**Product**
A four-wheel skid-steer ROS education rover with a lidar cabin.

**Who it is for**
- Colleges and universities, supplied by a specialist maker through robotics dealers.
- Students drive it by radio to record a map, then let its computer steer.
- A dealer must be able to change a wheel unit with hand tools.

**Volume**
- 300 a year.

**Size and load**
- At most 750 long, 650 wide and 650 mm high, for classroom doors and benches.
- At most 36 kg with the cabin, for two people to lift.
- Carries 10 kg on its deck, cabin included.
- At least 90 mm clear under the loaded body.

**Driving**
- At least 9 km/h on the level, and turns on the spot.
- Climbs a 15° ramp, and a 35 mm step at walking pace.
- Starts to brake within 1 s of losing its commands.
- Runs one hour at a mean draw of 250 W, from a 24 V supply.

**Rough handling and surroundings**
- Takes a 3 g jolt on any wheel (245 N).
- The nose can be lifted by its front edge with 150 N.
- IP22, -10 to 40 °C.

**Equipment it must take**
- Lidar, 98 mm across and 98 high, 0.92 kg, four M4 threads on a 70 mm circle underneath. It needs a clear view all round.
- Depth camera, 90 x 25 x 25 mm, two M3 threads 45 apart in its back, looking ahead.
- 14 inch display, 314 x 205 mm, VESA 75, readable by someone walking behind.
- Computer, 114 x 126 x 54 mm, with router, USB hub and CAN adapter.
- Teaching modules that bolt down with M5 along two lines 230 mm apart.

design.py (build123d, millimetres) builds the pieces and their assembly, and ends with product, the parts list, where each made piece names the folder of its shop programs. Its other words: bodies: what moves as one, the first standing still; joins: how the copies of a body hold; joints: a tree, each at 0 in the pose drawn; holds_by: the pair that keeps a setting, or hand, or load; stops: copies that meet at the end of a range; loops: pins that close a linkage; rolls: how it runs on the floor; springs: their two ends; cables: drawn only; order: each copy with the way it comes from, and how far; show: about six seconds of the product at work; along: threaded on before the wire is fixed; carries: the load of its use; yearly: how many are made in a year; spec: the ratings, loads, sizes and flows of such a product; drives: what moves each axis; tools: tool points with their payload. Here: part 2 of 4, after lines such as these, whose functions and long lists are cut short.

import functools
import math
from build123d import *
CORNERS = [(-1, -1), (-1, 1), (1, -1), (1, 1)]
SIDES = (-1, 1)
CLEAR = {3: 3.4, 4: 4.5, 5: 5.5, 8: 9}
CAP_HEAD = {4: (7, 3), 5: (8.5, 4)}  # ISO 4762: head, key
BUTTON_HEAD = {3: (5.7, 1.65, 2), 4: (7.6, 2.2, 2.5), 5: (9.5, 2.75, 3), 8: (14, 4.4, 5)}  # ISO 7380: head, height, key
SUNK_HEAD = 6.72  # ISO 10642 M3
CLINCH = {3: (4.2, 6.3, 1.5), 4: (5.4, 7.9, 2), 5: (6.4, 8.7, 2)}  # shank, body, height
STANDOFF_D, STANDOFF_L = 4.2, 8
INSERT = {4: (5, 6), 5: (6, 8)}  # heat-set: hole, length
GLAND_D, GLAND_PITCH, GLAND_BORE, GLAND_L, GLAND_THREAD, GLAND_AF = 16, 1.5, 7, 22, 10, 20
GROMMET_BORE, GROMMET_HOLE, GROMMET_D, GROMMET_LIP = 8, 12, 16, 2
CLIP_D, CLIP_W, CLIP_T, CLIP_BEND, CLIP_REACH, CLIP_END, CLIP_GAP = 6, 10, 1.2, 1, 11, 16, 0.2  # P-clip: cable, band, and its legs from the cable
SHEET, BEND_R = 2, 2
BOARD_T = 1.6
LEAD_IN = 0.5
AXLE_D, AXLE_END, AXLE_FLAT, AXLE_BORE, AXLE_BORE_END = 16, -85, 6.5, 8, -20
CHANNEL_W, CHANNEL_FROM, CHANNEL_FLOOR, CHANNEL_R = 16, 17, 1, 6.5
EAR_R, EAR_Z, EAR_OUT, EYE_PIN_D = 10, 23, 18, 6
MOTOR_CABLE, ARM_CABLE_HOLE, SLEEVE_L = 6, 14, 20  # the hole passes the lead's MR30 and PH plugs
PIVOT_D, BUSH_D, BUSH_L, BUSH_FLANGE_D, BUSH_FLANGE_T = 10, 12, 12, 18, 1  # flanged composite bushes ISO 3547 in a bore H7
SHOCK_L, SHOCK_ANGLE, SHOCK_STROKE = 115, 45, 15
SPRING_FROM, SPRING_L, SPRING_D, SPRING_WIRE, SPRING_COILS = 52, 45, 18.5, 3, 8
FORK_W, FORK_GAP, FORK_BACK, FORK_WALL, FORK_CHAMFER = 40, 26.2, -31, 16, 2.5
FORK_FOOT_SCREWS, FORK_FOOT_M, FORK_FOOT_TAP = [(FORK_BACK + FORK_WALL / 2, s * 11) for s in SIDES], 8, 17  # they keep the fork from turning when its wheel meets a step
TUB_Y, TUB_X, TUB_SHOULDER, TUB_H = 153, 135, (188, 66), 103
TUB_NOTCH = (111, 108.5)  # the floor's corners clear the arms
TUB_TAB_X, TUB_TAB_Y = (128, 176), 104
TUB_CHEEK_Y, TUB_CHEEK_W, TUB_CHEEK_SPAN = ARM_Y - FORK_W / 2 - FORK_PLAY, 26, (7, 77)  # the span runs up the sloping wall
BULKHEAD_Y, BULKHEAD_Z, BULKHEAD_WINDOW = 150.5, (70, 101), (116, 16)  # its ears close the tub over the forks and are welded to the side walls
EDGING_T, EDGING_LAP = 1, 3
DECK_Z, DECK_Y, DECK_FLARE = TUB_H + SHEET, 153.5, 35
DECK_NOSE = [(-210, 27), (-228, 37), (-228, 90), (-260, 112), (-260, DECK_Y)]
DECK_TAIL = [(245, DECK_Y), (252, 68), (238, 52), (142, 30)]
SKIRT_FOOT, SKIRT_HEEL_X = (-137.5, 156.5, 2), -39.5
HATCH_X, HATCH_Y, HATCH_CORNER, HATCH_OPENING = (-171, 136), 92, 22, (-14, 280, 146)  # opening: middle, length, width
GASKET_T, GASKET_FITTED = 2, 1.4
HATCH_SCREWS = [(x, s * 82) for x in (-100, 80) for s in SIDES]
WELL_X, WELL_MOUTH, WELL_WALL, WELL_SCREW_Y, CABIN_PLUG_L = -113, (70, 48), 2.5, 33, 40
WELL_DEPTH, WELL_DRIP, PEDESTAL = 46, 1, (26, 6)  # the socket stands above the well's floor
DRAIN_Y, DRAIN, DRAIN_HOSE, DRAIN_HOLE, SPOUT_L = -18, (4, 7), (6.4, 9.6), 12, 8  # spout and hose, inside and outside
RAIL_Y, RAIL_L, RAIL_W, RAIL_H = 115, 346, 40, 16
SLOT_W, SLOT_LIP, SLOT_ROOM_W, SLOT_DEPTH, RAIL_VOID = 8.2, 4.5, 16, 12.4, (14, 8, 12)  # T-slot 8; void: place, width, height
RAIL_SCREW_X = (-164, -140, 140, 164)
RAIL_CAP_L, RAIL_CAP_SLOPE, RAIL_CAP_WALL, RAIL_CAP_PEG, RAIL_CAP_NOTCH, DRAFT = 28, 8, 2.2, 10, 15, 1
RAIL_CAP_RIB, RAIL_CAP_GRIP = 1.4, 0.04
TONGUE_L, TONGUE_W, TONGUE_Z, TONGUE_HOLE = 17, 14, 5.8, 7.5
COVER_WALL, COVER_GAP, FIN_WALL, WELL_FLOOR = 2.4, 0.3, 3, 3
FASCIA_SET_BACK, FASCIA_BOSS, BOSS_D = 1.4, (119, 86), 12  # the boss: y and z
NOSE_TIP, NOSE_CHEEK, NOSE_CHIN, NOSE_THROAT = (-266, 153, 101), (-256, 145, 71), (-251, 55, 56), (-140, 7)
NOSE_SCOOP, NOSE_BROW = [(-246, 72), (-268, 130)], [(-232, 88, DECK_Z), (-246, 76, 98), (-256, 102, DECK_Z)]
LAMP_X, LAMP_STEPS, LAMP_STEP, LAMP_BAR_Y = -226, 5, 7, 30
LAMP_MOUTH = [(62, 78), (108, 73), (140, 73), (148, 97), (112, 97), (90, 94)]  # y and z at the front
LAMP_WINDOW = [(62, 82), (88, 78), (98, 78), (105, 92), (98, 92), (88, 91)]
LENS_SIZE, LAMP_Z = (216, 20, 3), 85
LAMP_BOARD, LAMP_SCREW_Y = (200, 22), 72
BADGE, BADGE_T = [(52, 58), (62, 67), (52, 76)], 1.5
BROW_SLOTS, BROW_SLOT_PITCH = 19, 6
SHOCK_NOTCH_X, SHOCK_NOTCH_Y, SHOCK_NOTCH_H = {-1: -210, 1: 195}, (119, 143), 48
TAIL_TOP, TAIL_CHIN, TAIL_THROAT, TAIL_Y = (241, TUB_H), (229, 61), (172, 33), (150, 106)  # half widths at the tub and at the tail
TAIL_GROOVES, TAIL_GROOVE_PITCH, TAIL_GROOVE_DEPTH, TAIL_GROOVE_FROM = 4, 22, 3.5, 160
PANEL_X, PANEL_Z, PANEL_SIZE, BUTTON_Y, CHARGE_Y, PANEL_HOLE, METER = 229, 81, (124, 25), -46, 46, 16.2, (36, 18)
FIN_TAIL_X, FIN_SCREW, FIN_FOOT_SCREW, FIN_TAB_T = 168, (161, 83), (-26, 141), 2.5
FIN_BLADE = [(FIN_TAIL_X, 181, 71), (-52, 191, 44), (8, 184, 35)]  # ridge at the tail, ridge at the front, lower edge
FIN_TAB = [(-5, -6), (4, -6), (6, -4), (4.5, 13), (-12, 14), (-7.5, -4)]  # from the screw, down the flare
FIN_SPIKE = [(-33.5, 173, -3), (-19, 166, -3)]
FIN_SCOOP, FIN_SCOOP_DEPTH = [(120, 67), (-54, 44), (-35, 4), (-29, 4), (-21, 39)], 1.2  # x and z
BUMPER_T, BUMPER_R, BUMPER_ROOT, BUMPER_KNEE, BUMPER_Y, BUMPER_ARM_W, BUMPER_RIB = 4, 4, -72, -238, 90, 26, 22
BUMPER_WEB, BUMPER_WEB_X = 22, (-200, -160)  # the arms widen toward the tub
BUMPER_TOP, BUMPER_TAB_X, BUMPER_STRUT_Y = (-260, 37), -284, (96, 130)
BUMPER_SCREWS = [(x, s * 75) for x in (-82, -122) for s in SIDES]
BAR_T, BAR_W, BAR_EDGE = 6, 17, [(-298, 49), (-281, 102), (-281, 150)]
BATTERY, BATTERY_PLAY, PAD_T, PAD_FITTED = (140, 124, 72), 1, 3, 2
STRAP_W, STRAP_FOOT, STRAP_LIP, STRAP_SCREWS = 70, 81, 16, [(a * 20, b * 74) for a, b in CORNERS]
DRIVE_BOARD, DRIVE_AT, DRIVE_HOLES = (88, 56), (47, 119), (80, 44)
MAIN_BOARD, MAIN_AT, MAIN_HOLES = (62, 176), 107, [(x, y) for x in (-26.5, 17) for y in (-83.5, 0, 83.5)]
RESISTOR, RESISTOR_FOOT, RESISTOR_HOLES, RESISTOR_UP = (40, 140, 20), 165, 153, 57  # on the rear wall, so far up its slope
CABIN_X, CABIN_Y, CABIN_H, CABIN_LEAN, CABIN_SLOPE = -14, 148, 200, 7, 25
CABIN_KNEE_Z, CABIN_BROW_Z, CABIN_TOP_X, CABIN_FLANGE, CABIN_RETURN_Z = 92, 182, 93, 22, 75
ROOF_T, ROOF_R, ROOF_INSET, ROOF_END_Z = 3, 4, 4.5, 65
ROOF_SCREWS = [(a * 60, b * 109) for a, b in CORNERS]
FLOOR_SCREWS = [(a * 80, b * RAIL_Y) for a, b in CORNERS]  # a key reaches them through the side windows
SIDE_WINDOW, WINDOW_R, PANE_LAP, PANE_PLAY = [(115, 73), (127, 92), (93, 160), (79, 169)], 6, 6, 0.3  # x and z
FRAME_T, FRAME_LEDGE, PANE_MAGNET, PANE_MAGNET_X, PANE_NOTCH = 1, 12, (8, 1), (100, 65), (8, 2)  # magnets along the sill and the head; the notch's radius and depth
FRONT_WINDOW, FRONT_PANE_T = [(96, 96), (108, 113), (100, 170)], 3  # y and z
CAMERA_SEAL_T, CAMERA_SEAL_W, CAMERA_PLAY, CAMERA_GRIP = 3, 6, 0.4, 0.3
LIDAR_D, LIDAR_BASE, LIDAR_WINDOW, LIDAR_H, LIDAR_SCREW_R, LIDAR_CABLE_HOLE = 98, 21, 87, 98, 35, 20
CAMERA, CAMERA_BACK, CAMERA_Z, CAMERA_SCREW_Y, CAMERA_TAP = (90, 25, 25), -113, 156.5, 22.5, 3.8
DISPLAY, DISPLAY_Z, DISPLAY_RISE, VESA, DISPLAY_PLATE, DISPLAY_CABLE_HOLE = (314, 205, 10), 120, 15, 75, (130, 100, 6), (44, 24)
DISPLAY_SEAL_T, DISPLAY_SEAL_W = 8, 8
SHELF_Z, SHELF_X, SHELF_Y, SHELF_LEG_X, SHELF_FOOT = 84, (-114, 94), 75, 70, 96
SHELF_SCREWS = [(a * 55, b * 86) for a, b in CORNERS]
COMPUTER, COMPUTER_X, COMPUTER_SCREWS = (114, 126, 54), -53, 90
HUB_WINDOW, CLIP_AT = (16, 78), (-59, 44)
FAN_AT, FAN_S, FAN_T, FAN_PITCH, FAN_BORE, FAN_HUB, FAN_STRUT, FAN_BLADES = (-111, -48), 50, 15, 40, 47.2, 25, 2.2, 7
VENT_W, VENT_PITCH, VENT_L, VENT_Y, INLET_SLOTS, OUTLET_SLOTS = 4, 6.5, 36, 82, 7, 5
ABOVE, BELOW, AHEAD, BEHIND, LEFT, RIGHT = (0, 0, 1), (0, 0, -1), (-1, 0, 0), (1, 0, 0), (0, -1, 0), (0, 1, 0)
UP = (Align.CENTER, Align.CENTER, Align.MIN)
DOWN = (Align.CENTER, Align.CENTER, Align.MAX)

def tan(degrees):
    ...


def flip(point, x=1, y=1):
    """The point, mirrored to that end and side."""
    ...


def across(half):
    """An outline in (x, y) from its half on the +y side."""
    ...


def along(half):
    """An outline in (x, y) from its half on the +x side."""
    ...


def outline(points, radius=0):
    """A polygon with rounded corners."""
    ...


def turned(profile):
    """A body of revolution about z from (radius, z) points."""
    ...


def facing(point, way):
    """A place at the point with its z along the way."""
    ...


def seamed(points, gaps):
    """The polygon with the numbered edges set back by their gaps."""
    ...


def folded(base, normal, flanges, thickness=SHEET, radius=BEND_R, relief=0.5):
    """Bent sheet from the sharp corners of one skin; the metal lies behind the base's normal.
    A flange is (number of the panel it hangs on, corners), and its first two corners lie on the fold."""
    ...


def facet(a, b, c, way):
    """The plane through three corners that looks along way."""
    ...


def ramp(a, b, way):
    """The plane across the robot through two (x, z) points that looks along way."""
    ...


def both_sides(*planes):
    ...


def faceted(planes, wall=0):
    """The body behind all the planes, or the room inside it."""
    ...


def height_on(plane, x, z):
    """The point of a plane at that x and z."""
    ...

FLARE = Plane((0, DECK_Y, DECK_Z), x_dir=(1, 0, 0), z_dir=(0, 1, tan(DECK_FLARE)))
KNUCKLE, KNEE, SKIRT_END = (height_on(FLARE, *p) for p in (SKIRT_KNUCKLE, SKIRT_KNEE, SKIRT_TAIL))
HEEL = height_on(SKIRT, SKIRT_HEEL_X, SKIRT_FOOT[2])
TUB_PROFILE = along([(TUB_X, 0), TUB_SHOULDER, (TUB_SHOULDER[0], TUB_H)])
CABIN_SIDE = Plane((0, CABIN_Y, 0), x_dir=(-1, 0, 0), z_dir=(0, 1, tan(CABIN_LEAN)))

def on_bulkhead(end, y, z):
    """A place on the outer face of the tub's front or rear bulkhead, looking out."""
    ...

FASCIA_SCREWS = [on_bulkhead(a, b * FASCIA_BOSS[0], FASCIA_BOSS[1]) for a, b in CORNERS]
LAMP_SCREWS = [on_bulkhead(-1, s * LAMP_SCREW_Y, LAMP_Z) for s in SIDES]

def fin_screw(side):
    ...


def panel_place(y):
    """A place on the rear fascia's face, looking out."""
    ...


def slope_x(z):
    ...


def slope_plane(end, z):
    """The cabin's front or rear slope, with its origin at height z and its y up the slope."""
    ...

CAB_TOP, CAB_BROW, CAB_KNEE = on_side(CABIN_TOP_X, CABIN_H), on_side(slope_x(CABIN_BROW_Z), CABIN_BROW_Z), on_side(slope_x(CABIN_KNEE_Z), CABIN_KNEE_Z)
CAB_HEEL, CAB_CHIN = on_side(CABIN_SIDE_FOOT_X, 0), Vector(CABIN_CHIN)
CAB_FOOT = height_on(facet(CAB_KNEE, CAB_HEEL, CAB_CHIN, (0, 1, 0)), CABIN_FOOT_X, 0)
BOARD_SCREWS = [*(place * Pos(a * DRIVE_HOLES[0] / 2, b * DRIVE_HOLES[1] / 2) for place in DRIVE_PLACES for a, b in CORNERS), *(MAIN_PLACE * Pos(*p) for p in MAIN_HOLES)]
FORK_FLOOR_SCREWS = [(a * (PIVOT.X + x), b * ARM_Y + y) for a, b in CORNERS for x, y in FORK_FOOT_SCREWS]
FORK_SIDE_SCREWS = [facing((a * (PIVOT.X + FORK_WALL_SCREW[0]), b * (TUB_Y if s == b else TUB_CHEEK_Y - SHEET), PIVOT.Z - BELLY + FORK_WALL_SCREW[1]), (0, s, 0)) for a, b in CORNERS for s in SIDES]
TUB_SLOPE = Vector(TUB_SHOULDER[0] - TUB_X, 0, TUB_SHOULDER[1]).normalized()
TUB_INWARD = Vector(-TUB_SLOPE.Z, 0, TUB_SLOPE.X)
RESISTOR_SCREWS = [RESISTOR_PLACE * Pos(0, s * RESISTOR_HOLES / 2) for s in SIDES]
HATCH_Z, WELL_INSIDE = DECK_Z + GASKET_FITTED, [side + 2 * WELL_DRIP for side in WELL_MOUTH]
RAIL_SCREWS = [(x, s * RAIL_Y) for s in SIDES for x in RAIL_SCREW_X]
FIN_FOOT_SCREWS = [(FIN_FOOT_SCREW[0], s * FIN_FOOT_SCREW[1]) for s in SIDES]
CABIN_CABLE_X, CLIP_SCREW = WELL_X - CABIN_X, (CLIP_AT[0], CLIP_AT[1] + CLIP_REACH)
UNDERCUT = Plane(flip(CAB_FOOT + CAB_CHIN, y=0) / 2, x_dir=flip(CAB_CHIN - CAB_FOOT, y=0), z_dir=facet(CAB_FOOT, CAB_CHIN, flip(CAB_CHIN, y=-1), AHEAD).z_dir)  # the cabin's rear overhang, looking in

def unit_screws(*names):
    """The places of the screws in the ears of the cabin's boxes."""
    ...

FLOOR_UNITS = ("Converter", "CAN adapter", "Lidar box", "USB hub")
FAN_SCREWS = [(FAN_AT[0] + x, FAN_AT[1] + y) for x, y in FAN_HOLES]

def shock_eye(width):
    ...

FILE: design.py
def make_shock_rod():
    """Piston, rod, buffer, spring seat and lower eye, in the shock body's coordinates."""
    piston, buffer, seat = -SPRING_FROM - 12, -SPRING_FROM - 16 - SHOCK_STROKE, -SPRING_FROM - SPRING_L
    with BuildPart() as rod:
        add(turned([(0, piston + 6), (4.5, piston + 6), (4.5, piston), (2.5, piston), (2.5, buffer), (5.5, buffer), (5.5, seat), (9.5, seat), (9.5, seat - 2), (5, seat - 4), (4.5, 5 - SHOCK_L), (0, 5 - SHOCK_L)]))
        with Locations((0, 0, -SHOCK_L)):
            add(shock_eye(CHANNEL_W - 0.2))
            Cylinder(EYE_PIN_D / 2 + 0.03, FORK_W, rotation=(90, 0, 0), mode=Mode.SUBTRACT)
    return rod.part


def make_shock_spring():
    """As fitted between its two seats."""
    rise = SPRING_L - SPRING_WIRE
    with BuildPart() as spring:
        with BuildLine():
            path = Helix(rise / SPRING_COILS, rise, (SPRING_D - SPRING_WIRE) / 2, (0, 0, SPRING_WIRE / 2))
        with BuildSketch(Plane(path @ 0, z_dir=path % 0)):
            Circle(SPRING_WIRE / 2)
        sweep(is_frenet=True)
    return spring.part


# ================================================================ body
def make_tub():
    """The frame: floor, side walls, sloping end walls with their bulkheads, and four tabs for the rails. Each fork ties a side wall to a cheek of an end wall.
    An inside MIG fillet of 2 mm joins each of the bulkheads' four ears to its side wall; the beads are left out"""
    floor = along(across([(TUB_NOTCH[0], -TUB_Y), (TUB_NOTCH[0], -TUB_NOTCH[1]), (TUB_X, -TUB_NOTCH[1])]))
    flanges = [(0, [(-e * TUB_X, e * TUB_Y, 0), (e * TUB_X, e * TUB_Y, 0), *((e * x, e * TUB_Y, z) for x, z in TUB_PROFILE[1:-1])]) for e in SIDES]
    cheek = [Vector(TUB_X, TUB_CHEEK_Y, 0) + TUB_SLOPE * TUB_CHEEK_SPAN[k] + TUB_INWARD * inward for k, inward in ((0, 0), (1, 0), (1, TUB_CHEEK_W), (0, TUB_CHEEK_W))]
    for end in SIDES:
        flanges.append((0, [(end * x, s * TUB_CHEEK_Y, z) for (x, z), s in (((TUB_X, 0), -1), ((TUB_X, 0), 1), (TUB_SHOULDER, 1), (TUB_SHOULDER, -1))]))
        end_wall = len(flanges)
        half = [(TUB_NOTCH[1], TUB_SHOULDER[1]), (TUB_NOTCH[1], BULKHEAD_Z[0]), *((BULKHEAD_Y, z) for z in BULKHEAD_Z)]
        bulkhead = [(end * TUB_SHOULDER[0], y, z) for y, z in along(half)]
        flanges.append((end_wall, bulkhead[-1:] + bulkhead[:-1]))
        for wall, side in enumerate(SIDES, 1):
            flanges.append((end_wall, [flip(p, end, side) for p in cheek]))
            flanges.append((wall, [(end * TUB_TAB_X[k], side * y, TUB_H) for k, y in ((0, TUB_Y), (1, TUB_Y), (1, TUB_TAB_Y), (0, TUB_TAB_Y))]))
    with BuildPart() as tub:
        add(folded(floor, (0, 0, -1), flanges))
        for places, d in ((FORK_FLOOR_SCREWS, CLEAR[FORK_FOOT_M]), (BUMPER_SCREWS, CLINCH[5][0]), (STRAP_SCREWS + FIN_FOOT_SCREWS, CLINCH[4][0]), ([(p.position.X, p.position.Y) for p in BOARD_SCREWS], STANDOFF_D),
                          ([(x, y, TUB_H) for x, y in RAIL_SCREWS], CLINCH[4][0]), (FORK_SIDE_SCREWS, CLEAR[5]), (FASCIA_SCREWS, CLEAR[5]), (LAMP_SCREWS, STANDOFF_D),
                          (RESISTOR_SCREWS, CLINCH[4][0]), ([(WELL_X, DRAIN_Y)], DRAIN_HOLE)):
            with Locations(*places):
                Hole(d / 2, 2 * SHEET)
        with BuildSketch(*(Plane(on_bulkhead(end, 0, LAMP_Z)) for end in SIDES)):
            SlotOverall(*BULKHEAD_WINDOW)
        extrude(amount=-SHEET, mode=Mode.SUBTRACT)
    return tub.part


def hatch_opening():
    """The battery's strap lifts straight out through its two notches."""
    with BuildSketch() as opening:
        with Locations((HATCH_OPENING[0], 0)):
            RectangleRounded(*HATCH_OPENING[1:], 3)
        RectangleRounded(STRAP_W + 4, 2 * STRAP_FOOT + 4, 3)
    return opening.face()


def make_deck():
    """Deck, flared sides and the skirts ahead of the fins, from one sheet."""
    flanges = []
    for side in SIDES:
        flanges.append((0, [flip(p, y=side) for p in ((*DECK_NOSE[-1], DECK_Z), (*DECK_TAIL[0], DECK_Z), SKIRT_END, KNEE, KNUCKLE)]))
        flanges.append((len(flanges), [flip(p, y=side) for p in (KNUCKLE, KNEE, HEEL, SKIRT_FOOT)]))
    with BuildPart() as deck:
        add(folded([(x, y, DECK_Z) for x, y in across(DECK_NOSE + DECK_TAIL)], (0, 0, 1), flanges))
        with BuildSketch(Plane.XY.offset(DECK_Z)):
            add(hatch_opening())
            with Locations(*RAIL_SCREWS):
                Circle(CLEAR[4] / 2)
            with Locations(*HATCH_SCREWS):
                Circle(CLINCH[3][0] / 2)
        extrude(amount=-SHEET, mode=Mode.SUBTRACT)
        with Locations(*map(fin_screw, SIDES)):
            Hole(CLINCH[4][0] / 2, 2 * SHEET)
    return deck.part


def hatch_outline():
    return outline(across([(HATCH_X[0], HATCH_Y - HATCH_CORNER), (HATCH_X[0] + HATCH_CORNER, HATCH_Y), (HATCH_X[1], HATCH_Y)]), 4)


def make_hatch():
    """The lid over the battery and the fuses."""
    with BuildPart() as hatch:
        with BuildSketch():
            add(hatch_outline())
            with Locations((WELL_X, 0)):
                RectangleRounded(*WELL_MOUTH, 2, mode=Mode.SUBTRACT)
                with Locations(*((0, s * WELL_SCREW_Y) for s in SIDES)):
                    Circle(CLEAR[4] / 2, mode=Mode.SUBTRACT)
            with Locations(*HATCH_SCREWS):
                Circle(CLEAR[3] / 2, mode=Mode.SUBTRACT)
        extrude(amount=SHEET)
    return hatch.part


def make_hatch_gasket():
    with BuildPart() as gasket:
        with BuildSketch():
            add(hatch_outline())
            offset(amount=-1)
            add(hatch_opening(), mode=Mode.SUBTRACT)
            with Locations(*HATCH_SCREWS):
                Circle(CLEAR[4] / 2, mode=Mode.SUBTRACT)
        extrude(amount=-GASKET_T)
    return gasket.part


def well_room():
    """The inside of the well, with the drain's bore and the seats of the inserts."""
    with BuildPart() as room:
        with BuildSketch():
            RectangleRounded(*WELL_INSIDE, 2)
        extrude(amount=-WELL_DEPTH, taper=DRAFT)
        with BuildSketch(Plane.XY.offset(-WELL_DEPTH)):
            Circle(PEDESTAL[0] / 2)
        extrude(amount=PEDESTAL[1], taper=DRAFT, mode=Mode.SUBTRACT)
        with Locations((0, 0, PEDESTAL[1] - WELL_DEPTH)):
            Cylinder(PANEL_HOLE / 2, WELL_FLOOR, align=DOWN)
        with BuildSketch(Plane((0, DRAIN_Y, -WELL_DEPTH))):
            Circle(DRAIN[0] / 2)
        extrude(amount=-WELL_FLOOR - SPOUT_L, taper=DRAFT)
        with Locations(*((0, s * WELL_SCREW_Y) for s in SIDES)):
            Cylinder(INSERT[4][0] / 2, INSERT[4][1] + 2, align=DOWN)
    return room.part


def make_connector_well():
    """Hangs under the hatch and takes the cabin's socket, with room for fingers at its ring; rain leaves by the spout, and by its hose through the tub's floor."""
    with BuildPart() as well:
        with BuildSketch():
            RectangleRounded(*(side + 2 * WELL_WALL for side in WELL_INSIDE), 2 + WELL_WALL)
        extrude(amount=-WELL_DEPTH - WELL_FLOOR, taper=DRAFT)
        with BuildSketch():
            SlotCenterToCenter(2 * WELL_SCREW_Y, 2 * INSERT[4][0], rotation=90)
        extrude(amount=-INSERT[4][1] - 4, taper=DRAFT)
        with BuildSketch(Plane((0, DRAIN_Y, -WELL_DEPTH - WELL_FLOOR - SPOUT_L))):
            Circle(DRAIN[1] / 2)
        extrude(amount=SPOUT_L, taper=-DRAFT)
        with BuildSketch(Plane.XY.offset(-WELL_DEPTH - WELL_FLOOR)):
            Circle(PEDESTAL[0] / 2 - WELL_WALL)
        extrude(amount=PEDESTAL[1], taper=DRAFT, mode=Mode.SUBTRACT)
        add(well_room(), mode=Mode.SUBTRACT)
    return well.part


def rail_section():
    """Across and up; the slot takes the nuts of a T-slot 8 profile."""
    with BuildSketch() as section:
        RectangleRounded(RAIL_W, RAIL_H, 1, align=(Align.CENTER, Align.MIN))
        with Locations((0, RAIL_H)):
            Rectangle(SLOT_W, 2 * SLOT_DEPTH, mode=Mode.SUBTRACT)
        with Locations((0, RAIL_H - SLOT_LIP)):
            RectangleRounded(SLOT_ROOM_W, SLOT_DEPTH - SLOT_LIP, 1, align=(Align.CENTER, Align.MAX), mode=Mode.SUBTRACT)
        with Locations(*((s * RAIL_VOID[0], RAIL_H / 2) for s in SIDES)):
            RectangleRounded(*RAIL_VOID[1:], 1, mode=Mode.SUBTRACT)
    return section.face()


def make_rail():
    with BuildPart() as rail:
        with BuildSketch(Plane.YZ):
            add(rail_section())
        extrude(amount=RAIL_L / 2, both=True)
        with Locations(*((x, 0) for x in RAIL_SCREW_X)):
            Hole(CLEAR[4] / 2)
    return rail.part


def rail_cap_body(wall):
    """The cap's outside, or the room in it; it is drawn off its core along x."""
    lean = tan(DRAFT)
    return faceted([Plane((-2 * wall, 0, 0), z_dir=(-1, 0, 0)), Plane((0, 0, -2 * wall), z_dir=(0.6 * lean, 0, -1)), Plane((0, 0, RAIL_H), z_dir=(lean, 0, 1)),
                    ramp((RAIL_CAP_L, 0), (RAIL_CAP_L - RAIL_CAP_SLOPE, RAIL_H), (1, 0, 0)), *both_sides(Plane((0, RAIL_W / 2, 0), z_dir=(lean, 1, 0)))], wall)


def rail_cap_notch():
    """The slot runs on into the cap."""
    return faceted([Plane.YZ.offset(RAIL_CAP_NOTCH), Plane((0, 0, RAIL_H / 2), z_dir=(tan(DRAFT), 0, -1)), *both_sides(Plane((0, SLOT_W / 2, 0), z_dir=(tan(2 * DRAFT), 1, 0)))])


def rail_cap_blank():
    """Two crossed ribs run on as pegs, which are pressed into the rail's hollows, and a flat one as a tongue in its slot."""
    with BuildPart() as pegs:
        for turn, size in zip((0, 90), RAIL_VOID[1:]):
            half = size / 2 + RAIL_CAP_GRIP
            with BuildPart(mode=Mode.PRIVATE) as rib:
                extrude(outline(across([(-RAIL_CAP_PEG, half - 0.8), (2 - RAIL_CAP_PEG, half), (0, half), (RAIL_CAP_L, half + RAIL_CAP_L * tan(DRAFT))])), RAIL_CAP_WALL, both=True)
                for s in SIDES:
                    split(bisect_by=Plane((0, 0, s * RAIL_CAP_RIB / 2), z_dir=(-0.6 * tan(DRAFT), 0, s)), keep=Keep.BOTTOM)
            add(rib.part, rotation=(turn, 0, 0))
    with BuildPart() as cap:
        add(rail_cap_body(0))
        add(rail_cap_body(RAIL_CAP_WALL), mode=Mode.SUBTRACT)
        with Locations(*((0, s * RAIL_VOID[0], RAIL_H / 2) for s in SIDES)):
            add(pegs.part)
        add(faceted([Plane((-TONGUE_L, 0, 0), z_dir=AHEAD), *both_sides(drafted((0, TONGUE_W / 2, 0), RIGHT, AHEAD)),
                     *(drafted((-TONGUE_L, 0, TONGUE_Z + s * RAIL_CAP_RIB / 2), (0, 0, s), (-0.6, 0, 0)) for s in SIDES)]))
        split(bisect_by=ramp((RAIL_CAP_L, 0), (RAIL_CAP_L - RAIL_CAP_SLOPE, RAIL_H), (1, 0, 0)), keep=Keep.BOTTOM)
        add(rail_cap_notch(), mode=Mode.SUBTRACT)
    return cap.part


TONGUE_HOLE_X = RAIL_SCREW_X[-1] - RAIL_L / 2


def make_rail_cap():
    """The head of the rail's last screw stands in the tongue and keeps the cap on."""
    with BuildPart() as cap:
        add(rail_cap_blank())
        with Locations((TONGUE_HOLE_X, 0, TONGUE_Z)):
            Hole(TONGUE_HOLE / 2, RAIL_CAP_RIB)
    return cap.part


def drafted(point, normal, way):
    """The plane through the point, leaned by the draft so that it looks a little along way."""
    return Plane(point, z_dir=Vector(normal).normalized() + Vector(way) * tan(DRAFT))


def carved(planes, hollows, wall):
    """The body behind the planes less the hollows behind theirs, or the room inside its wall."""
    with BuildPart() as body:
        add(faceted(planes, wall))
        for hollow in hollows:
            add(faceted(hollow, -wall), mode=Mode.SUBTRACT)
    return body.part


def frame_room(end, deck_edge):
    """What the tub, the deck and the shocks take from a fascia; it all draws out toward the tub."""
    x, inward = TUB_SHOULDER[0] + FASCIA_SET_BACK, (-end, 0, 0)
    slope = ramp((end * (TUB_X + FASCIA_SET_BACK), 0), (end * x, TUB_SHOULDER[1]), (end, 0, 0))
    nose, notch_x = deck_edge[0][0], SHOCK_NOTCH_X[end]
    under_deck = [drafted((end * abs(DECK_NOSE[-1][0]), 0, TUB_H - 2), ABOVE, inward), *both_sides(drafted(FLARE.offset(-SHEET - COVER_GAP).origin + Vector(nose, 0, 0), FLARE.z_dir, inward))]
    with BuildPart() as deck:
        extrude(outline(across([(0, 2 * DECK_Y), (nose, 2 * DECK_Y), *deck_edge])), 2 * TUB_H)
        add(faceted(under_deck), mode=Mode.SUBTRACT)
    with BuildPart() as room:
        add(faceted([slope, Plane((end * x, 0, 0), z_dir=(end, 0, 0)), tail_top().offset(-COVER_WALL) if end > 0 else Plane.XY.offset(2 * TUB_H)]))
        add(deck.part)
        for side in SIDES:
            add(faceted([Plane((notch_x, 0, 0), z_dir=(end, 0, 0)), drafted((notch_x, 0, SHOCK_NOTCH_H), ABOVE, (end, 0, 0)),
                         *(drafted((notch_x, side * y, 0), (0, side * way, 0), (end, 0, 0)) for y, way in zip(SHOCK_NOTCH_Y, SIDES))]))
    return room.part


def nose_room():
    return frame_room(-1, [(x - COVER_GAP, y - COVER_GAP) for x, y in reversed(DECK_NOSE[:4])])


def tail_room():
    return frame_room(1, [(TAIL_TOP[0] + 9, DECK_TAIL[2][1] + 2), *((x + COVER_GAP, y - COVER_GAP) for x, y in DECK_TAIL[2:])])


def fascia_shell(end, body, room):
    """A hollow end cover with two cored bosses that reach the bulkhead."""
    (hole, seat), reach = INSERT[5], 60
    boss = turned([(hole / 2, 0), (BOSS_D / 2, 0), (BOSS_D / 2 + reach * tan(DRAFT / 2), reach), (hole / 2 - reach * tan(DRAFT / 2), reach), (hole / 2, seat + 1)])
    with BuildPart() as bosses:
        with Locations(*(place for place in FASCIA_SCREWS if place.position.X * end > 0)):
            add(boss)
        add(body(COVER_WALL), mode=Mode.INTERSECT)
    with BuildPart() as shell:
        add(body(0))
        add([body(COVER_WALL), room], mode=Mode.SUBTRACT)
        add(bosses.part)
    return shell.part


@functools.cache
def nose_body(wall):
    """Cheeks, brow and jaw round the stepped lamp recess, or the room behind them."""
    cheek = [facet(NOSE_CHEEK, a, b, (-1, 1, -1)) for a, b in ((NOSE_TIP, KNUCKLE), (KNUCKLE, SKIRT_FOOT), (SKIRT_FOOT, NOSE_CHIN))]
    planes = [drafted((DECK_NOSE[0][0], 0, DECK_Z), ABOVE, AHEAD), ramp(NOSE_TIP[::2], NOSE_CHIN[::2], AHEAD), ramp(NOSE_CHIN[::2], NOSE_THROAT, BELOW), Plane.YZ.offset(2 * wall - TUB_NOTCH[0]), *both_sides(*cheek)]
    scoop = [Plane.YZ.offset(NOSE_SCOOP[0][0]), *both_sides(facet(*NOSE_SCOOP, (*NOSE_SCOOP[0], 1), BEHIND))]
    brow = [ramp(NOSE_BROW[0][::2], NOSE_BROW[1][::2], BELOW), *both_sides(facet(*NOSE_BROW, BELOW))]
    with BuildPart() as nose:
        add(carved(planes, [scoop, brow], wall))
        for step in range(LAMP_STEPS):
            share = step / (LAMP_STEPS - 1)
            with BuildSketch(Plane.YZ.offset(LAMP_X - step * LAMP_STEP + wall)):
                add(outline(along([tuple(a + (b - a) * share for a, b in zip(p, q)) for p, q in zip(LAMP_WINDOW, LAMP_MOUTH)])))
                offset(amount=wall, kind=Kind.INTERSECTION)
            extrude(amount=-LAMP_STEP * (1.1 if share < 1 else 2.5), taper=-DRAFT, mode=Mode.SUBTRACT)
    return nose.part


def make_front_fascia():
    front = NOSE_SCOOP[0][0]
    with BuildPart() as fascia:
        add(fascia_shell(-1, nose_body, nose_room()))
        with BuildSketch(Plane.YZ.offset(LAMP_X)):
            add(outline(along(LAMP_WINDOW)))
            with Locations(*((s * LAMP_BAR_Y, LAMP_Z) for s in SIDES)):
                Rectangle(2, LENS_SIZE[1], mode=Mode.SUBTRACT)
        extrude(amount=COVER_WALL, mode=Mode.SUBTRACT)
        with BuildSketch(Plane.YZ.offset(front)):  # vent slots along the brow
            with Locations((0, LAMP_MOUTH[-1][1])), GridLocations(BROW_SLOT_PITCH, 1, BROW_SLOTS, 1):
                Rectangle(BROW_SLOT_PITCH / 2, 5)
        extrude(amount=1.5, mode=Mode.SUBTRACT)
        with BuildSketch(Plane.YZ.offset(front)):
            add(outline(along(BADGE)))
        extrude(amount=-BADGE_T)
    return fascia.part


def make_lamp_lens():
    with BuildPart() as lens:
        with BuildSketch():
            RectangleRounded(*LENS_SIZE[:2], 3)
        extrude(amount=LENS_SIZE[2])
    return lens.part


def tail_top():
    return drafted((TUB_SHOULDER[0], 0, DECK_Z), ABOVE, BEHIND)


@functools.cache
def tail_body(wall):
    """The tail with the ribbed panel in the deck's notch and the sunk switch panel, or the room behind them."""
    flank = facet((TUB_SHOULDER[0], TAIL_Y[0], 0), (TUB_SHOULDER[0], TAIL_Y[0], TUB_H), (TAIL_TOP[0], TAIL_Y[1], TUB_H), RIGHT)
    planes = [tail_top(), ramp(TAIL_TOP, TAIL_CHIN, BEHIND), ramp(TAIL_CHIN, TAIL_THROAT, BELOW), Plane((TUB_X - 2 * wall, 0, 0), z_dir=AHEAD), *both_sides(drafted((TUB_SHOULDER[0], TAIL_Y[0], 0), RIGHT, BEHIND), flank)]
    panel = [Plane((PANEL_X, 0, 0), z_dir=AHEAD), *both_sides(drafted((PANEL_X, PANEL_SIZE[0] / 2, 0), RIGHT, (-10, 0, 0))), *(drafted((PANEL_X, 0, PANEL_Z + s * PANEL_SIZE[1] / 2), (0, 0, s), (-3, 0, 0)) for s in SIDES)]
    top, grooves = DECK_Z + (TUB_SHOULDER[0] - TAIL_GROOVE_FROM) * tan(DRAFT), []
    for k in range(TAIL_GROOVES):
        y, low = (k - (TAIL_GROOVES - 1) / 2) * TAIL_GROOVE_PITCH, TUB_H + 1 - TAIL_GROOVE_DEPTH
        grooves.append([facet((TAIL_GROOVE_FROM, y, top), (TAIL_TOP[0], y, low), (TAIL_TOP[0], y + s * 2 * TAIL_GROOVE_DEPTH, low + TAIL_GROOVE_DEPTH), BELOW) for s in SIDES])
    return carved(planes, [panel, *grooves], wall)


def make_rear_fascia():
    """Carries the power button, the charging socket and the voltmeter."""
    with BuildPart() as fascia:
        add(fascia_shell(1, tail_body, tail_room()))
        with Locations(panel_place(BUTTON_Y), panel_place(CHARGE_Y)):
            Hole(PANEL_HOLE / 2, COVER_WALL)
        with Locations(panel_place(0)):
            Box(*METER, COVER_WALL, align=DOWN, mode=Mode.SUBTRACT)
    return fascia.part


FIN_NOSE = KNEE + Vector(4.3, -1, -2.1)
FIN_TAIL = KNEE + (SKIRT_END - KNEE) * ((FIN_TAIL_X - KNEE.X) / (SKIRT_END.X - KNEE.X)) + Vector(0, 0, -2.1)
FIN_WALL_Y = TUB_Y + COVER_GAP


def fin_rim(a, b, way, half=RIGHT):
    """The face that runs across from the line a to b, drafted toward that half of the mould."""
    return drafted(b, facet(a, b, Vector(b) + Vector(RIGHT), way).z_dir, half)


FIN_TOP = fin_rim(FIN_NOSE, FIN_TAIL, ABOVE, LEFT)


def fin_body(wall=0, sunk=0, trimmed=True):
    """The blade and the spike, or the room in them; untrimmed, it runs on toward the tub, the deck and the skirt."""
    (tip, ridge, keel), (toe, heel) = map(Vector, FIN_BLADE), map(Vector, FIN_SPIKE)
    hidden = [FIN_TOP, fin_rim(FIN_NOSE, toe, AHEAD, LEFT), fin_rim(tip, FIN_TAIL, BEHIND, LEFT), Plane((0, FIN_WALL_Y, 0), z_dir=LEFT)] * trimmed
    crown = [facet(FIN_NOSE, FIN_TAIL, ridge, RIGHT), facet(FIN_TAIL, tip, ridge, RIGHT), facet(FIN_NOSE, ridge, toe, RIGHT)]
    blade = [facet(tip, ridge, keel, RIGHT), fin_rim(tip, keel, BELOW)]
    spike = [facet(ridge, keel, toe, RIGHT), facet(keel, toe, heel, RIGHT), fin_rim(keel, heel, BEHIND), fin_rim(toe, heel, BELOW)]
    with BuildPart() as body:
        for planes in (crown + blade + spike[:1], crown + blade[:1] + spike):
            add(faceted([plane.offset(-sunk) for plane in planes] + hidden, wall))
    return body.part


def fin_tab():
    """It laps over the deck's flare."""
    with BuildPart() as tab:
        with BuildSketch(Plane(height_on(FLARE, *FIN_SCREW), x_dir=(1, 0, 0), z_dir=FLARE.z_dir)):
            add(outline(FIN_TAB))
        extrude(amount=FIN_TAB_T)
    return tab.part


@functools.cache
def fin_blank():
    """A hollow blade and spike between the deck's edge and the tub, with a tab at the tail and a foot under the floor."""
    (x, y), low = FIN_FOOT_SCREW, FIN_SPIKE[0][2]
    sole = drafted((0, y + 6, 0), ABOVE, (0, -0.6, 0))
    with BuildPart() as scoop:  # it follows the facets
        with BuildSketch(Plane.XZ.offset(-FIN_WALL_Y)):
            add(outline(FIN_SCOOP, 0.5))
        extrude(amount=-TUB_Y)
        add(fin_body(sunk=FIN_SCOOP_DEPTH), mode=Mode.SUBTRACT)
    with BuildPart() as fin:
        extrude(fin_tab().faces().sort_by(Axis((0, 0, 0), FLARE.z_dir))[0], 2 * FIN_WALL, dir=(0, -1, -tan(3 * DRAFT)))  # the tab's root
        split(bisect_by=FIN_TOP, keep=Keep.BOTTOM)
        add(fin_body())
        add([fin_body(FIN_WALL, trimmed=False) - faceted([sole]), scoop.part], mode=Mode.SUBTRACT)
        add(fin_tab())
        add(faceted([Plane((0, FIN_WALL_Y, 0), z_dir=RIGHT), Plane((0, y - 7, 0), z_dir=LEFT), sole, drafted((0, FIN_WALL_Y, low), BELOW, (0, -0.6, 0)),
                     *(drafted((x + 7 * s, FIN_WALL_Y, 0), (s, 0, 0), (0, -2, 0)) for s in SIDES)]))
    return fin.part


def side_fin(side):
    with BuildPart() as fin:
        add(fin_blank())
        with Locations(fin_screw(1), FIN_FOOT_SCREW):
            Hole(CLEAR[4] / 2, 4)
        if side < 0:
            mirror(about=Plane.XZ, mode=Mode.REPLACE)
    return fin.part


def make_left_fin():
    return side_fin(-1)


def make_right_fin():
    return side_fin(1)


def make_bumper_frame():
    """Two ribbed arms and a cross strip under the nose, with struts that rise to the bar; the top skin lies on z = 0."""
    inner, (top_x, top_z) = BUMPER_Y - BUMPER_ARM_W, BUMPER_TOP
    base = across([(BUMPER_KNEE + 20, inner), (BUMPER_WEB_X[0], inner), (BUMPER_WEB_X[1], BUMPER_WEB), (BUMPER_ROOT, BUMPER_WEB), (BUMPER_ROOT, BUMPER_Y), (BUMPER_KNEE, BUMPER_Y)])
    flanges = []
    for side in SIDES:
        flanges.append((0, [flip(p, y=side) for p in ((BUMPER_KNEE + 8, BUMPER_Y, 0), (-TUB_X - 16, BUMPER_Y, 0), (-TUB_X - 42, BUMPER_Y, BUMPER_RIB - BUMPER_T), (BUMPER_KNEE + 8, BUMPER_Y, BUMPER_RIB - BUMPER_T))]))
        flanges.append((0, [flip(p, y=side) for p in ((BUMPER_KNEE, inner - 14, 0), (BUMPER_KNEE, BUMPER_Y - 4, 0), (top_x, BUMPER_STRUT_Y[1], top_z), (top_x, BUMPER_STRUT_Y[0], top_z))]))
        flanges.append((len(flanges), [flip((x, y, top_z), y=side) for x, y in ((top_x, BUMPER_STRUT_Y[0] - 4), (top_x, BUMPER_STRUT_Y[1]), (BUMPER_TAB_X + 3, BUMPER_STRUT_Y[1]), (BUMPER_TAB_X + 3, BUMPER_STRUT_Y[0] - 4))]))
    with BuildPart() as frame:
        add(folded(base, (0, 0, 1), flanges, BUMPER_T, BUMPER_R))
        with Locations(*BUMPER_SCREWS):
            Hole(CLEAR[5] / 2, 2 * BUMPER_T)
    return frame.part


def make_bumper_bar():
    with BuildPart() as bar:
        with BuildSketch():
            add(outline([*across(BAR_EDGE[::-1]), *reversed(across([(x + BAR_W, y) for x, y in BAR_EDGE[::-1]]))], 3))
        extrude(amount=BAR_T)
    return bar.part


STRAP_TOP = BATTERY[2] + 2 * PAD_FITTED + SHEET

def make_battery_strap():
    """A hat over the battery with a lip at each end; it stands on z = 0."""
    x, y, half = BATTERY[0] / 2 + SHEET + BATTERY_PLAY, BATTERY[1] / 2 + SHEET + BATTERY_PLAY, STRAP_W / 2
    flanges = []
    for s in SIDES:
        flanges.append((0, [(-half, s * y, STRAP_TOP), (half, s * y, STRAP_TOP), (half, s * y, SHEET), (-half, s * y, SHEET)]))
        flanges.append((len(flanges), [(-half, s * y, SHEET), (half, s * y, SHEET), (half, s * STRAP_FOOT, SHEET), (-half, s * STRAP_FOOT, SHEET)]))
        flanges.append((0, [(s * x, -half / 2, STRAP_TOP), (s * x, half / 2, STRAP_TOP), (s * x, half / 2, STRAP_TOP - STRAP_LIP), (s * x, -half / 2, STRAP_TOP - STRAP_LIP)]))
    with BuildPart() as strap:
        add(folded([(*p, STRAP_TOP) for p in along(across([(half, -y), (half, -half / 2), (x, -half / 2)]))], (0, 0, 1), flanges))
        with Locations(*STRAP_SCREWS):
            Hole(CLEAR[4] / 2, 2 * SHEET)
    return strap.part


def make_battery_pad():
    with BuildPart() as pad:
        with BuildSketch():
            RectangleRounded(STRAP_W - 4, BATTERY[1] - 10, 5)
        extrude(amount=PAD_T)
    return pad.part


def bare_board(size, holes):
    with BuildPart() as board:
        with BuildSketch():
            RectangleRounded(*size, 2)
            with Locations(*holes):
                Circle(3.2 / 2, mode=Mode.SUBTRACT)
        extrude(amount=BOARD_T)
    return board.part


DRIVE_BOARD_HOLES = [(a * DRIVE_HOLES[0] / 2, b * DRIVE_HOLES[1] / 2) for a, b in CORNERS]
LAMP_BOARD_HOLES = [(s * LAMP_SCREW_Y, 0) for s in SIDES]


def make_drive_board():
    return bare_board(DRIVE_BOARD, DRIVE_BOARD_HOLES)


def make_main_board():
    return bare_board(MAIN_BOARD, MAIN_HOLES)


def make_lamp_board():
    return bare_board(LAMP_BOARD, LAMP_BOARD_HOLES)


# ================================================================ cabin
def make_cabin_floor():
    """Floor and the two undercut end walls, each with a return under the roof. Air comes in under the fan and leaves under the rear overhang, out of the rain."""
    half = [flip(CAB_HEEL, y=-1), flip(CAB_FOOT, y=-1), CAB_FOOT, CAB_HEEL]
    floor = seamed(half + [flip(p, -1) for p in reversed(half)], {k: 2.3 for k in (0, 2, 3, 4, 6, 7)})
    top = Vector(slope_x(CABIN_RETURN_Z), CAB_CHIN.Y - 2, CABIN_RETURN_Z)
    flanges = []
    for end in SIDES:
        flanges.append((0, seamed([flip(CAB_FOOT, end, -1), flip(CAB_FOOT, end), flip(CAB_CHIN, end), flip(CAB_CHIN, end, -1)], {1: 1.1, 3: 1.1})))
        chin = CAB_CHIN - Vector(0, 2, 0)
        flanges.append((len(flanges), [flip(chin, end, -1), flip(chin, end), flip(top, end), flip(top, end, -1)]))
    with BuildPart() as cabin_floor:
        add(folded(floor, (0, 0, -1), flanges))
        for places, d in ((FLOOR_SCREWS, CLEAR[5]), (SHELF_SCREWS + FAN_SCREWS + [CLIP_SCREW], CLINCH[4][0]), (unit_screws(*FLOOR_UNITS), CLINCH[3][0]), ([(CABIN_CABLE_X, 0)], GROMMET_HOLE)):
            with Locations(*places):
                Hole(d / 2, 2 * SHEET)
        with BuildSketch():
            for y in (VENT_PITCH * (k - INLET_SLOTS // 2) for k in range(INLET_SLOTS)):
                with Locations((FAN_AT[0], FAN_AT[1] + y)):
                    SlotOverall(round(math.sqrt(FAN_BORE ** 2 - 4 * y ** 2)), VENT_W)
        with BuildSketch(UNDERCUT):
            RectangleRounded(*HUB_WINDOW, 3)  # the hub's spare sockets take radio sticks here
            with Locations(*((0, s * VENT_Y) for s in SIDES)), GridLocations(1, VENT_PITCH, 1, OUTLET_SLOTS):
                SlotOverall(VENT_L, VENT_W)
        extrude(amount=SHEET, mode=Mode.SUBTRACT)
    return cabin_floor.part


def side_window_corners():
    return along([(x, z / math.cos(math.radians(CABIN_LEAN))) for x, z in SIDE_WINDOW])


def side_window():
    """The opening, in the plane of the side wall."""
    return outline(side_window_corners(), WINDOW_R)


def make_cabin_side():
    """The wall on the +y side, with its corner facets and the flanges that the roof lies on."""
    half, inward = [CAB_HEEL, CAB_KNEE, CAB_BROW, CAB_TOP], Vector(0, -CABIN_FLANGE, 0)
    pane_y, pane_z = FRONT_WINDOW[1]
    flanges = [(0, seamed([CAB_TOP, flip(CAB_TOP, -1), flip(CAB_TOP, -1) + inward, CAB_TOP + inward], {1: 1.5, 3: 1.5}))]
    for end in SIDES:
        flanges += [(0, [flip(p, end) for p in panel]) for panel in (
            seamed([CAB_BROW, CAB_TOP, CAB_TOP + inward, CAB_BROW + inward], {1: 1.5, 3: 1.5}),
            seamed([CAB_BROW, CAB_KNEE, CAB_CHIN, Vector(slope_x(pane_z), pane_y + 5, pane_z), CAB_BROW + inward * 0.9], {1: 1.5, 4: 1.5}),
            seamed([CAB_HEEL, CAB_KNEE, CAB_CHIN, CAB_FOOT], {1: 1.5, 2: 1.1, 3: 0.3}))]
    with BuildPart() as side:
        add(folded(half + [flip(p, -1) for p in reversed(half)], CABIN_SIDE.z_dir, flanges))
        with BuildSketch(CABIN_SIDE):
            add(side_window())
        extrude(amount=-SHEET, mode=Mode.SUBTRACT)
        with Locations(*((x, y, CABIN_H) for x, y in ROOF_SCREWS if y > 0)):
            Hole(CLINCH[3][0] / 2, 2 * SHEET)
    return side.part


WINDOW_SILL, WINDOW_HEAD = (SIDE_WINDOW[k][1] / math.cos(math.radians(CABIN_LEAN)) for k in (0, -1))
MAGNET_POCKET = PANE_MAGNET[0] + 0.1
PANE_MAGNETS = [(s * x, y + way * (FRAME_LEDGE + PANE_PLAY) / 2) for x, y, way in zip(PANE_MAGNET_X, (WINDOW_SILL, WINDOW_HEAD), (1, -1)) for s in SIDES]


def side_pane_outline():
    with BuildSketch() as pane:
        add(side_window())
        offset(amount=-PANE_PLAY)
        with Locations((0, WINDOW_SILL + PANE_NOTCH[1] - PANE_NOTCH[0])):
            Circle(PANE_NOTCH[0], mode=Mode.SUBTRACT)
    return pane.face()


def make_side_pane():
    """Flush in the opening, where four magnets hold it on the frame; a fingernail lifts it out at the notch."""
    with BuildPart() as pane:
        extrude(side_pane_outline(), SHEET, dir=BELOW)
        with Locations(*((x, y, -SHEET) for x, y in PANE_MAGNETS)):
            Cylinder(MAGNET_POCKET / 2, PANE_MAGNET[1], align=UP, mode=Mode.SUBTRACT)
    return pane.part


def make_window_frame():
    """Steel, taped to the inside of the wall: the ledge that the pane lies on."""
    with BuildSketch() as opening:
        add(outline(side_window_corners()))
        offset(amount=-FRAME_LEDGE)
        fillet(opening.vertices(), WINDOW_R)
    with BuildPart() as frame:
        with BuildSketch():
            add(side_window())
            offset(amount=PANE_LAP)
            add(opening.sketch, mode=Mode.SUBTRACT)
        extrude(amount=-FRAME_T)
    return frame.part


def front_window():
    """The opening, on the front slope from its lower edge."""
    return outline(along([(y, (z - FRONT_WINDOW[0][1]) / math.cos(math.radians(CABIN_SLOPE))) for y, z in FRONT_WINDOW]), 2)


LIDAR_SCREWS = [(a * LIDAR_SCREW_R / math.sqrt(2), b * LIDAR_SCREW_R / math.sqrt(2)) for a, b in CORNERS]
VESA_SCREWS = [(a * VESA / 2, b * VESA / 2) for a, b in CORNERS]


def make_roof():
    """Roof, front mask and rear wall in one sheet."""
    inset = Vector(0, -ROOF_INSET, 0)
    top, brow, knee, lip = CAB_TOP + inset, CAB_BROW + inset, CAB_KNEE + inset + Vector(-tan(CABIN_SLOPE), 0, 1) * 3, Vector(slope_x(ROOF_END_Z), CAB_CHIN.Y - 1, ROOF_END_Z)
    flanges = []
    for end in SIDES:
        for parent, half in ((0, [top, brow]), (len(flanges) + 1, [brow, knee, lip])):
            flanges.append((parent, [flip(half[0], end, -1), *(flip(p, end) for p in half), *(flip(p, end, -1) for p in half[:0:-1])]))
    with BuildPart() as roof:
        add(folded([flip(top, *corner) for corner in ((1, 1), (-1, 1), (-1, -1), (1, -1))], (0, 0, -1), flanges, ROOF_T, ROOF_R, 0))
        with BuildSketch(slope_plane(-1, FRONT_WINDOW[0][1])):
            add(front_window())
        with BuildSketch(slope_plane(1, DISPLAY_Z)):
            SlotOverall(*DISPLAY_CABLE_HOLE)
            with Locations(*VESA_SCREWS):
                Circle(CLEAR[4] / 2)
        with BuildSketch(Plane.XY.offset(CABIN_H)):
            Circle(LIDAR_CABLE_HOLE / 2)
            with Locations(*LIDAR_SCREWS):
                Circle(CLEAR[4] / 2)
        extrude(amount=ROOF_T, mode=Mode.SUBTRACT)
        with Locations(*((x, y, CABIN_H + ROOF_T) for x, y in ROOF_SCREWS)):
            CounterSinkHole(CLEAR[3] / 2, SUNK_HEAD / 2, ROOF_T, 90)
    return roof.part


CAMERA_SLANT = CAMERA[1] / math.cos(math.radians(CABIN_SLOPE))  # its height along the slope


def camera_middle(depth):
    """Where the camera's axis passes that far behind the mask, from the window's lower edge."""
    return 0, (CAMERA_Z - FRONT_WINDOW[0][1]) / math.cos(math.radians(CABIN_SLOPE)) + depth * tan(CABIN_SLOPE)


def camera_seal_outline():
    with BuildSketch() as seal:
        with Locations(camera_middle(FRONT_PANE_T + CAMERA_SEAL_T / 2)):
            SlotOverall(CAMERA[0] + 2 * CAMERA_SEAL_W, CAMERA_SLANT + 2 * CAMERA_SEAL_W)
    return seal.face()


def make_front_pane():
    """Taped all round behind the mask; the camera looks out through it."""
    with BuildPart() as pane:
        with BuildSketch():
            add(front_window())
            offset(amount=PANE_LAP / 2)
            add(camera_seal_outline())
            with Locations(camera_middle(FRONT_PANE_T / 2)):
                SlotOverall(CAMERA[0] + 4 * CAMERA_PLAY, CAMERA_SLANT + FRONT_PANE_T * tan(CABIN_SLOPE) + 2 * CAMERA_PLAY, mode=Mode.SUBTRACT)
        extrude(amount=-FRONT_PANE_T)
    return pane.part


def make_camera_seal():
    """A foam collar on the back of the pane, which grips the camera."""
    with BuildPart() as seal:
        with BuildSketch():
            add(camera_seal_outline())
            with Locations(camera_middle(FRONT_PANE_T + CAMERA_SEAL_T / 2)):
                SlotOverall(CAMERA[0] - 2 * CAMERA_GRIP, CAMERA_SLANT - 2 * CAMERA_GRIP, mode=Mode.SUBTRACT)
        extrude(amount=-CAMERA_SEAL_T)
    return seal.part


def make_sensor_bracket():
    """Stiffens the roof under the lidar and hangs the camera behind the window."""
    half, kink, knee = 40, (5 - CABIN_TOP_X, CABIN_H), (CAMERA_BACK, CABIN_BROW_Z)

    def strip(a, b):
        return [(a[0], -half, a[1]), (a[0], half, a[1]), (b[0], half, b[1]), (b[0], -half, b[1])]

    with BuildPart() as bracket:
        add(folded(strip((half, CABIN_H), kink), (0, 0, 1), [(0, strip(kink, knee)), (1, strip(knee, (CAMERA_BACK, CAMERA_Z - 8)))], relief=0))
        with Locations((0, 0, CABIN_H)):
            Hole(LIDAR_CABLE_HOLE / 2, 2 * SHEET)
            with Locations(*LIDAR_SCREWS):
                Hole(CLEAR[4] / 2, 2 * SHEET)
        with Locations(*(facing((CAMERA_BACK, s * CAMERA_SCREW_Y, CAMERA_Z), (1, 0, 0)) for s in SIDES)):
            Hole(CLEAR[3] / 2, 2 * SHEET)
    return bracket.part


def make_display_plate():
    """Stands the display off the rear slope; VESA 75."""
    with BuildPart() as plate:
        with BuildSketch():
            RectangleRounded(*DISPLAY_PLATE[:2], 8)
            SlotOverall(*(side + 2 * DISPLAY_SEAL_W + 2 for side in DISPLAY_CABLE_HOLE), mode=Mode.SUBTRACT)
            with Locations(*VESA_SCREWS):
                Circle(CLEAR[4] / 2 + 0.25, mode=Mode.SUBTRACT)
        extrude(amount=DISPLAY_PLATE[2])
    return plate.part


def make_display_seal():
    """A foam ring round the display's leads, squeezed to the plate's thickness."""
    with BuildPart() as seal:
        with BuildSketch():
            SlotOverall(*(side + 2 * DISPLAY_SEAL_W for side in DISPLAY_CABLE_HOLE))
            SlotOverall(*DISPLAY_CABLE_HOLE, mode=Mode.SUBTRACT)
        extrude(amount=DISPLAY_SEAL_T)
    return seal.part


COMPUTER_HOLES = [(a * COMPUTER_SCREWS / 2, b * COMPUTER_SCREWS / 2) for a, b in CORNERS]


def make_shelf():
    """Carries the computer and the router over the converter and the lidar's box."""
    flanges = []
    for s in SIDES:
        for parent, (a, b) in ((0, ((SHELF_Y, SHELF_Z), (SHELF_Y, 2 * SHEET))), (len(flanges) + 1, ((SHELF_Y, 2 * SHEET), (SHELF_FOOT, 2 * SHEET)))):
            flanges.append((parent, [(x * SHELF_LEG_X, s * y, z) for x, (y, z) in ((-1, a), (1, a), (1, b), (-1, b))]))
    with BuildPart() as shelf:
        add(folded([(x, y, SHELF_Z) for x, y in across([(x, SHELF_Y) for x in SHELF_X])], (0, 0, 1), flanges))
        with BuildSketch(Plane.XZ):
            with Locations((0, SHELF_Z / 2)):
                RectangleRounded(2 * SHELF_LEG_X - 36, SHELF_Z - 36, 8)
        extrude(amount=SHELF_FOOT, both=True, mode=Mode.SUBTRACT)
        for places, d in (([(x, y, SHEET) for x, y in SHELF_SCREWS], CLEAR[4]), ([(COMPUTER_X + x, y, SHELF_Z) for x, y in COMPUTER_HOLES], CLEAR[3]), (unit_screws("Router"), CLINCH[3][0])):
            with Locations(*places):
                Hole(d / 2, 2 * SHEET)
    return shelf.part


# ================================================================ bought parts
def hexagon(across_flats, start, end):
    with BuildPart() as part:
        with BuildSketch(Plane.XY.offset(start)):
            RegularPolygon(across_flats / 2, 6, major_radius=False)
        extrude(amount=end - start)
    return part.part


def screw(head, size, length, key, top):
    """A screw from the (radius, z) points of its head."""
    with BuildPart() as part:
        add(turned([(0, -length), (0.4 * size, -length), (size / 2, 0.1 * size - length), *head, (0, top)]))
        add(hexagon(key, top - 0.4 * size, top), mode=Mode.SUBTRACT)
    return part.part


@functools.cache
def make_cap_screw(size, length):
    d, key = CAP_HEAD[size]
    return screw([(size / 2, 0), (d / 2, 0), (d / 2, size - 0.4), (d / 2 - 0.4, size)], size, length, key, size)


@functools.cache
def make_button_screw(size, length):
    d, high, key = BUTTON_HEAD[size]
    return screw([(size / 2, 0), (d / 2, 0), (d / 2, 0.2 * high), (0.42 * d, 0.65 * high), (0.27 * d, high)], size, length, key, high)


def make_roof_screw():
    return screw([(3 / 2, (3 - SUNK_HEAD) / 2), (SUNK_HEAD / 2, 0)], 3, 8, 2, 0)


def make_shoulder_screw():
    """ISO 7379, 6 x 20: the shoulder's end lies on z = 0."""
    return screw([(2.5, -2.4), (1.9, -2.4), (1.9, 0), (2.99, 0), (2.99, 20), (5, 20), (5, 24.1), (4.6, 24.5)], 5, 9.5, 3, 24.5)


@functools.cache
def make_clinch_nut(size):
    shank, body, high = CLINCH[size]
    return turned([(size / 2, -0.9), (shank / 2, -0.9), (shank / 2, 0), (body / 2, 0), (body / 2, high), (size / 2, high)])


def make_dowel(d):
    return turned([(0, -FORK_W / 2), (d / 2 - LEAD_IN, -FORK_W / 2), (d / 2, 1 - FORK_W / 2), (d / 2, FORK_W / 2 - 1), (d / 2 - LEAD_IN, FORK_W / 2), (0, FORK_W / 2)])


def make_bush():
    bore, end = PIVOT_D / 2 + 0.03, BUSH_FLANGE_T - BUSH_L
    return turned([(bore, end), (BUSH_D / 2 - LEAD_IN, end), (BUSH_D / 2, end + 0.8), (BUSH_D / 2, 0), (BUSH_FLANGE_D / 2, 0), (BUSH_FLANGE_D / 2, BUSH_FLANGE_T - LEAD_IN),
                   (BUSH_FLANGE_D / 2 - LEAD_IN, BUSH_FLANGE_T), (bore, BUSH_FLANGE_T)])


def make_gland():
    """M16 x 1.5, in two halves that close round a lead with its plugs on: it seats on z = 0, and its thread points to -z."""
    with BuildPart() as gland:
        add(turned([(0, -GLAND_THREAD), (GLAND_D / 2 - 0.7, -GLAND_THREAD), (GLAND_D / 2, 0.7 - GLAND_THREAD), (GLAND_D / 2, 0), (9.5, 0), (9.5, 16), (8.5, 20), (6, GLAND_L), (0, GLAND_L)]))
        add([hexagon(GLAND_AF, 0, 5), hexagon(GLAND_AF, 6, 14.5)])
        Hole(GLAND_BORE / 2)
    return gland.part


def make_grommet():
    """The sheet lies under z = 0."""
    with BuildPart() as grommet:
        with Locations((0, 0, GROMMET_LIP / 2), (0, 0, -SHEET - GROMMET_LIP / 2)):
            Cylinder(GROMMET_D / 2, GROMMET_LIP)
        fillet(grommet.edges(), 0.4 * GROMMET_LIP)
        Cylinder(GROMMET_HOLE / 2, SHEET, align=DOWN)
        Hole(GROMMET_BORE / 2)
        fillet(grommet.edges().filter_by(GeomType.CIRCLE).filter_by(lambda edge: abs(edge.radius - GROMMET_BORE / 2) < 0.01), 0.2 * GROMMET_LIP)
    return grommet.part


def make_cable_clip():
    """Closed; the cable runs along y, and the screw stands at +x."""
    loop, bend = (CLIP_D + CLIP_T) / 2, CLIP_BEND + CLIP_T / 2
    middle, leg = loop + CLIP_T / 2, 1.5 * CLIP_T + CLIP_GAP
    fall = math.degrees(math.asin((middle - leg - bend) / (loop + bend)))
    knee = (loop + bend) * math.cos(math.radians(fall))
    with BuildPart() as clip:
        with BuildLine(Plane.XZ) as path:
            Line((CLIP_END, CLIP_T / 2), (0, CLIP_T / 2))
            CenterArc((0, middle), loop, -90, -270 - fall)
            CenterArc((knee, leg + bend), bend, 180 - fall, 90 + fall)
            Line((knee, leg), (CLIP_END, leg))
        with BuildSketch(Plane((CLIP_END, 0, CLIP_T / 2), x_dir=RIGHT, z_dir=AHEAD)):
            Rectangle(CLIP_W, CLIP_T)
        sweep(path=path.line)
        with Locations((CLIP_REACH, 0)):
            Hole(4.4 / 2)
        fillet(clip.edges().filter_by(Axis.Z).group_by(Axis.X)[-1], 0.4 * CLIP_W)
    return clip.part


def circlip(groove, way, thickness, back, lug, hole, gap):
    """As it sits in its groove; from the groove's floor it reaches outward on a shaft (way 1) and inward in a bore (way -1)."""
    floor = groove / 2
    with BuildSketch() as lugs:
        Circle(max(floor, floor + way * lug))
        Circle(min(floor, floor + way * lug), mode=Mode.SUBTRACT)
        Rectangle(gap + 4 * hole, groove, align=(Align.CENTER, Align.MAX), mode=Mode.INTERSECT)
    with BuildPart() as ring:
        with BuildSketch():
            for at, radius, mode in zip(*(pair[::way] for pair in ((0.2 * way * back, 0), (floor + 0.8 * way * back, floor))), (Mode.ADD, Mode.SUBTRACT)):
                with Locations((0, at)):
                    Circle(radius, mode=mode)
            add(lugs.sketch)
            Rectangle(gap, groove, align=(Align.CENTER, Align.MAX), mode=Mode.SUBTRACT)
            with Locations(*((s * (gap / 2 + hole), -math.sqrt((floor + way * lug / 2) ** 2 - (gap / 2 + hole) ** 2)) for s in SIDES)):
                Circle(hole / 2, mode=Mode.SUBTRACT)
        extrude(amount=thickness)
    return ring.part


def make_pin(d, length):
    return turned([(0, 0), (0.4 * d, 0), (d / 2, 0.1 * d), (d / 2, length - 0.1 * d), (0.4 * d, length), (0, length)])


def make_brake_resistor():
    """A ribbed aluminium case with a foot at each end."""
    with BuildPart() as resistor:
        Box(*RESISTOR, align=UP)
        with Locations((0, 0, RESISTOR[2])), GridLocations(6, 1, 6, 1):
            Box(3, RESISTOR[1], 3, mode=Mode.SUBTRACT)
        Box(RESISTOR[0] - 8, RESISTOR_FOOT, SHEET, align=UP)
        with Locations(*((0, s * RESISTOR_HOLES / 2) for s in SIDES)):
            Hole(CLEAR[5] / 2)
    return resistor.part


def make_cable_sleeve():
    """Plugs into the axle's bore at z = 0, where it is squeezed onto the cable, and eases that round its bend."""
    bore, plug = MOTOR_CABLE / 2, AXLE_BORE / 2 + 0.2
    return turned([(bore, 6), (plug - 0.5, 6), (plug, 5), (plug, 0), (5.9, 0), (5.9, -SLEEVE_L), (4.9, -SLEEVE_L), (bore, -SLEEVE_L / 2)])


def make_edging():
    """A rubber U round the edge of a bulkhead's window; the bulkhead's outer face is z = 0."""
    with BuildPart() as edging:
        for grow, start, end, mode in ((EDGING_LAP, -SHEET - EDGING_T, EDGING_T, Mode.ADD), (2 * EDGING_LAP, -SHEET, 0, Mode.SUBTRACT), (0, -SHEET, 0, Mode.ADD), (-EDGING_T, -SHEET - EDGING_T, EDGING_T, Mode.SUBTRACT)):
            with BuildSketch(Plane.XY.offset(start)):
                SlotOverall(*(side + 2 * grow for side in BULKHEAD_WINDOW))
            extrude(amount=end - start, mode=mode)
    return edging.part


def flat_nut(size, across_flats, height):
    with BuildPart() as nut:
        add(hexagon(across_flats, 0, height))
        Hole(size / 2)
    return nut.part
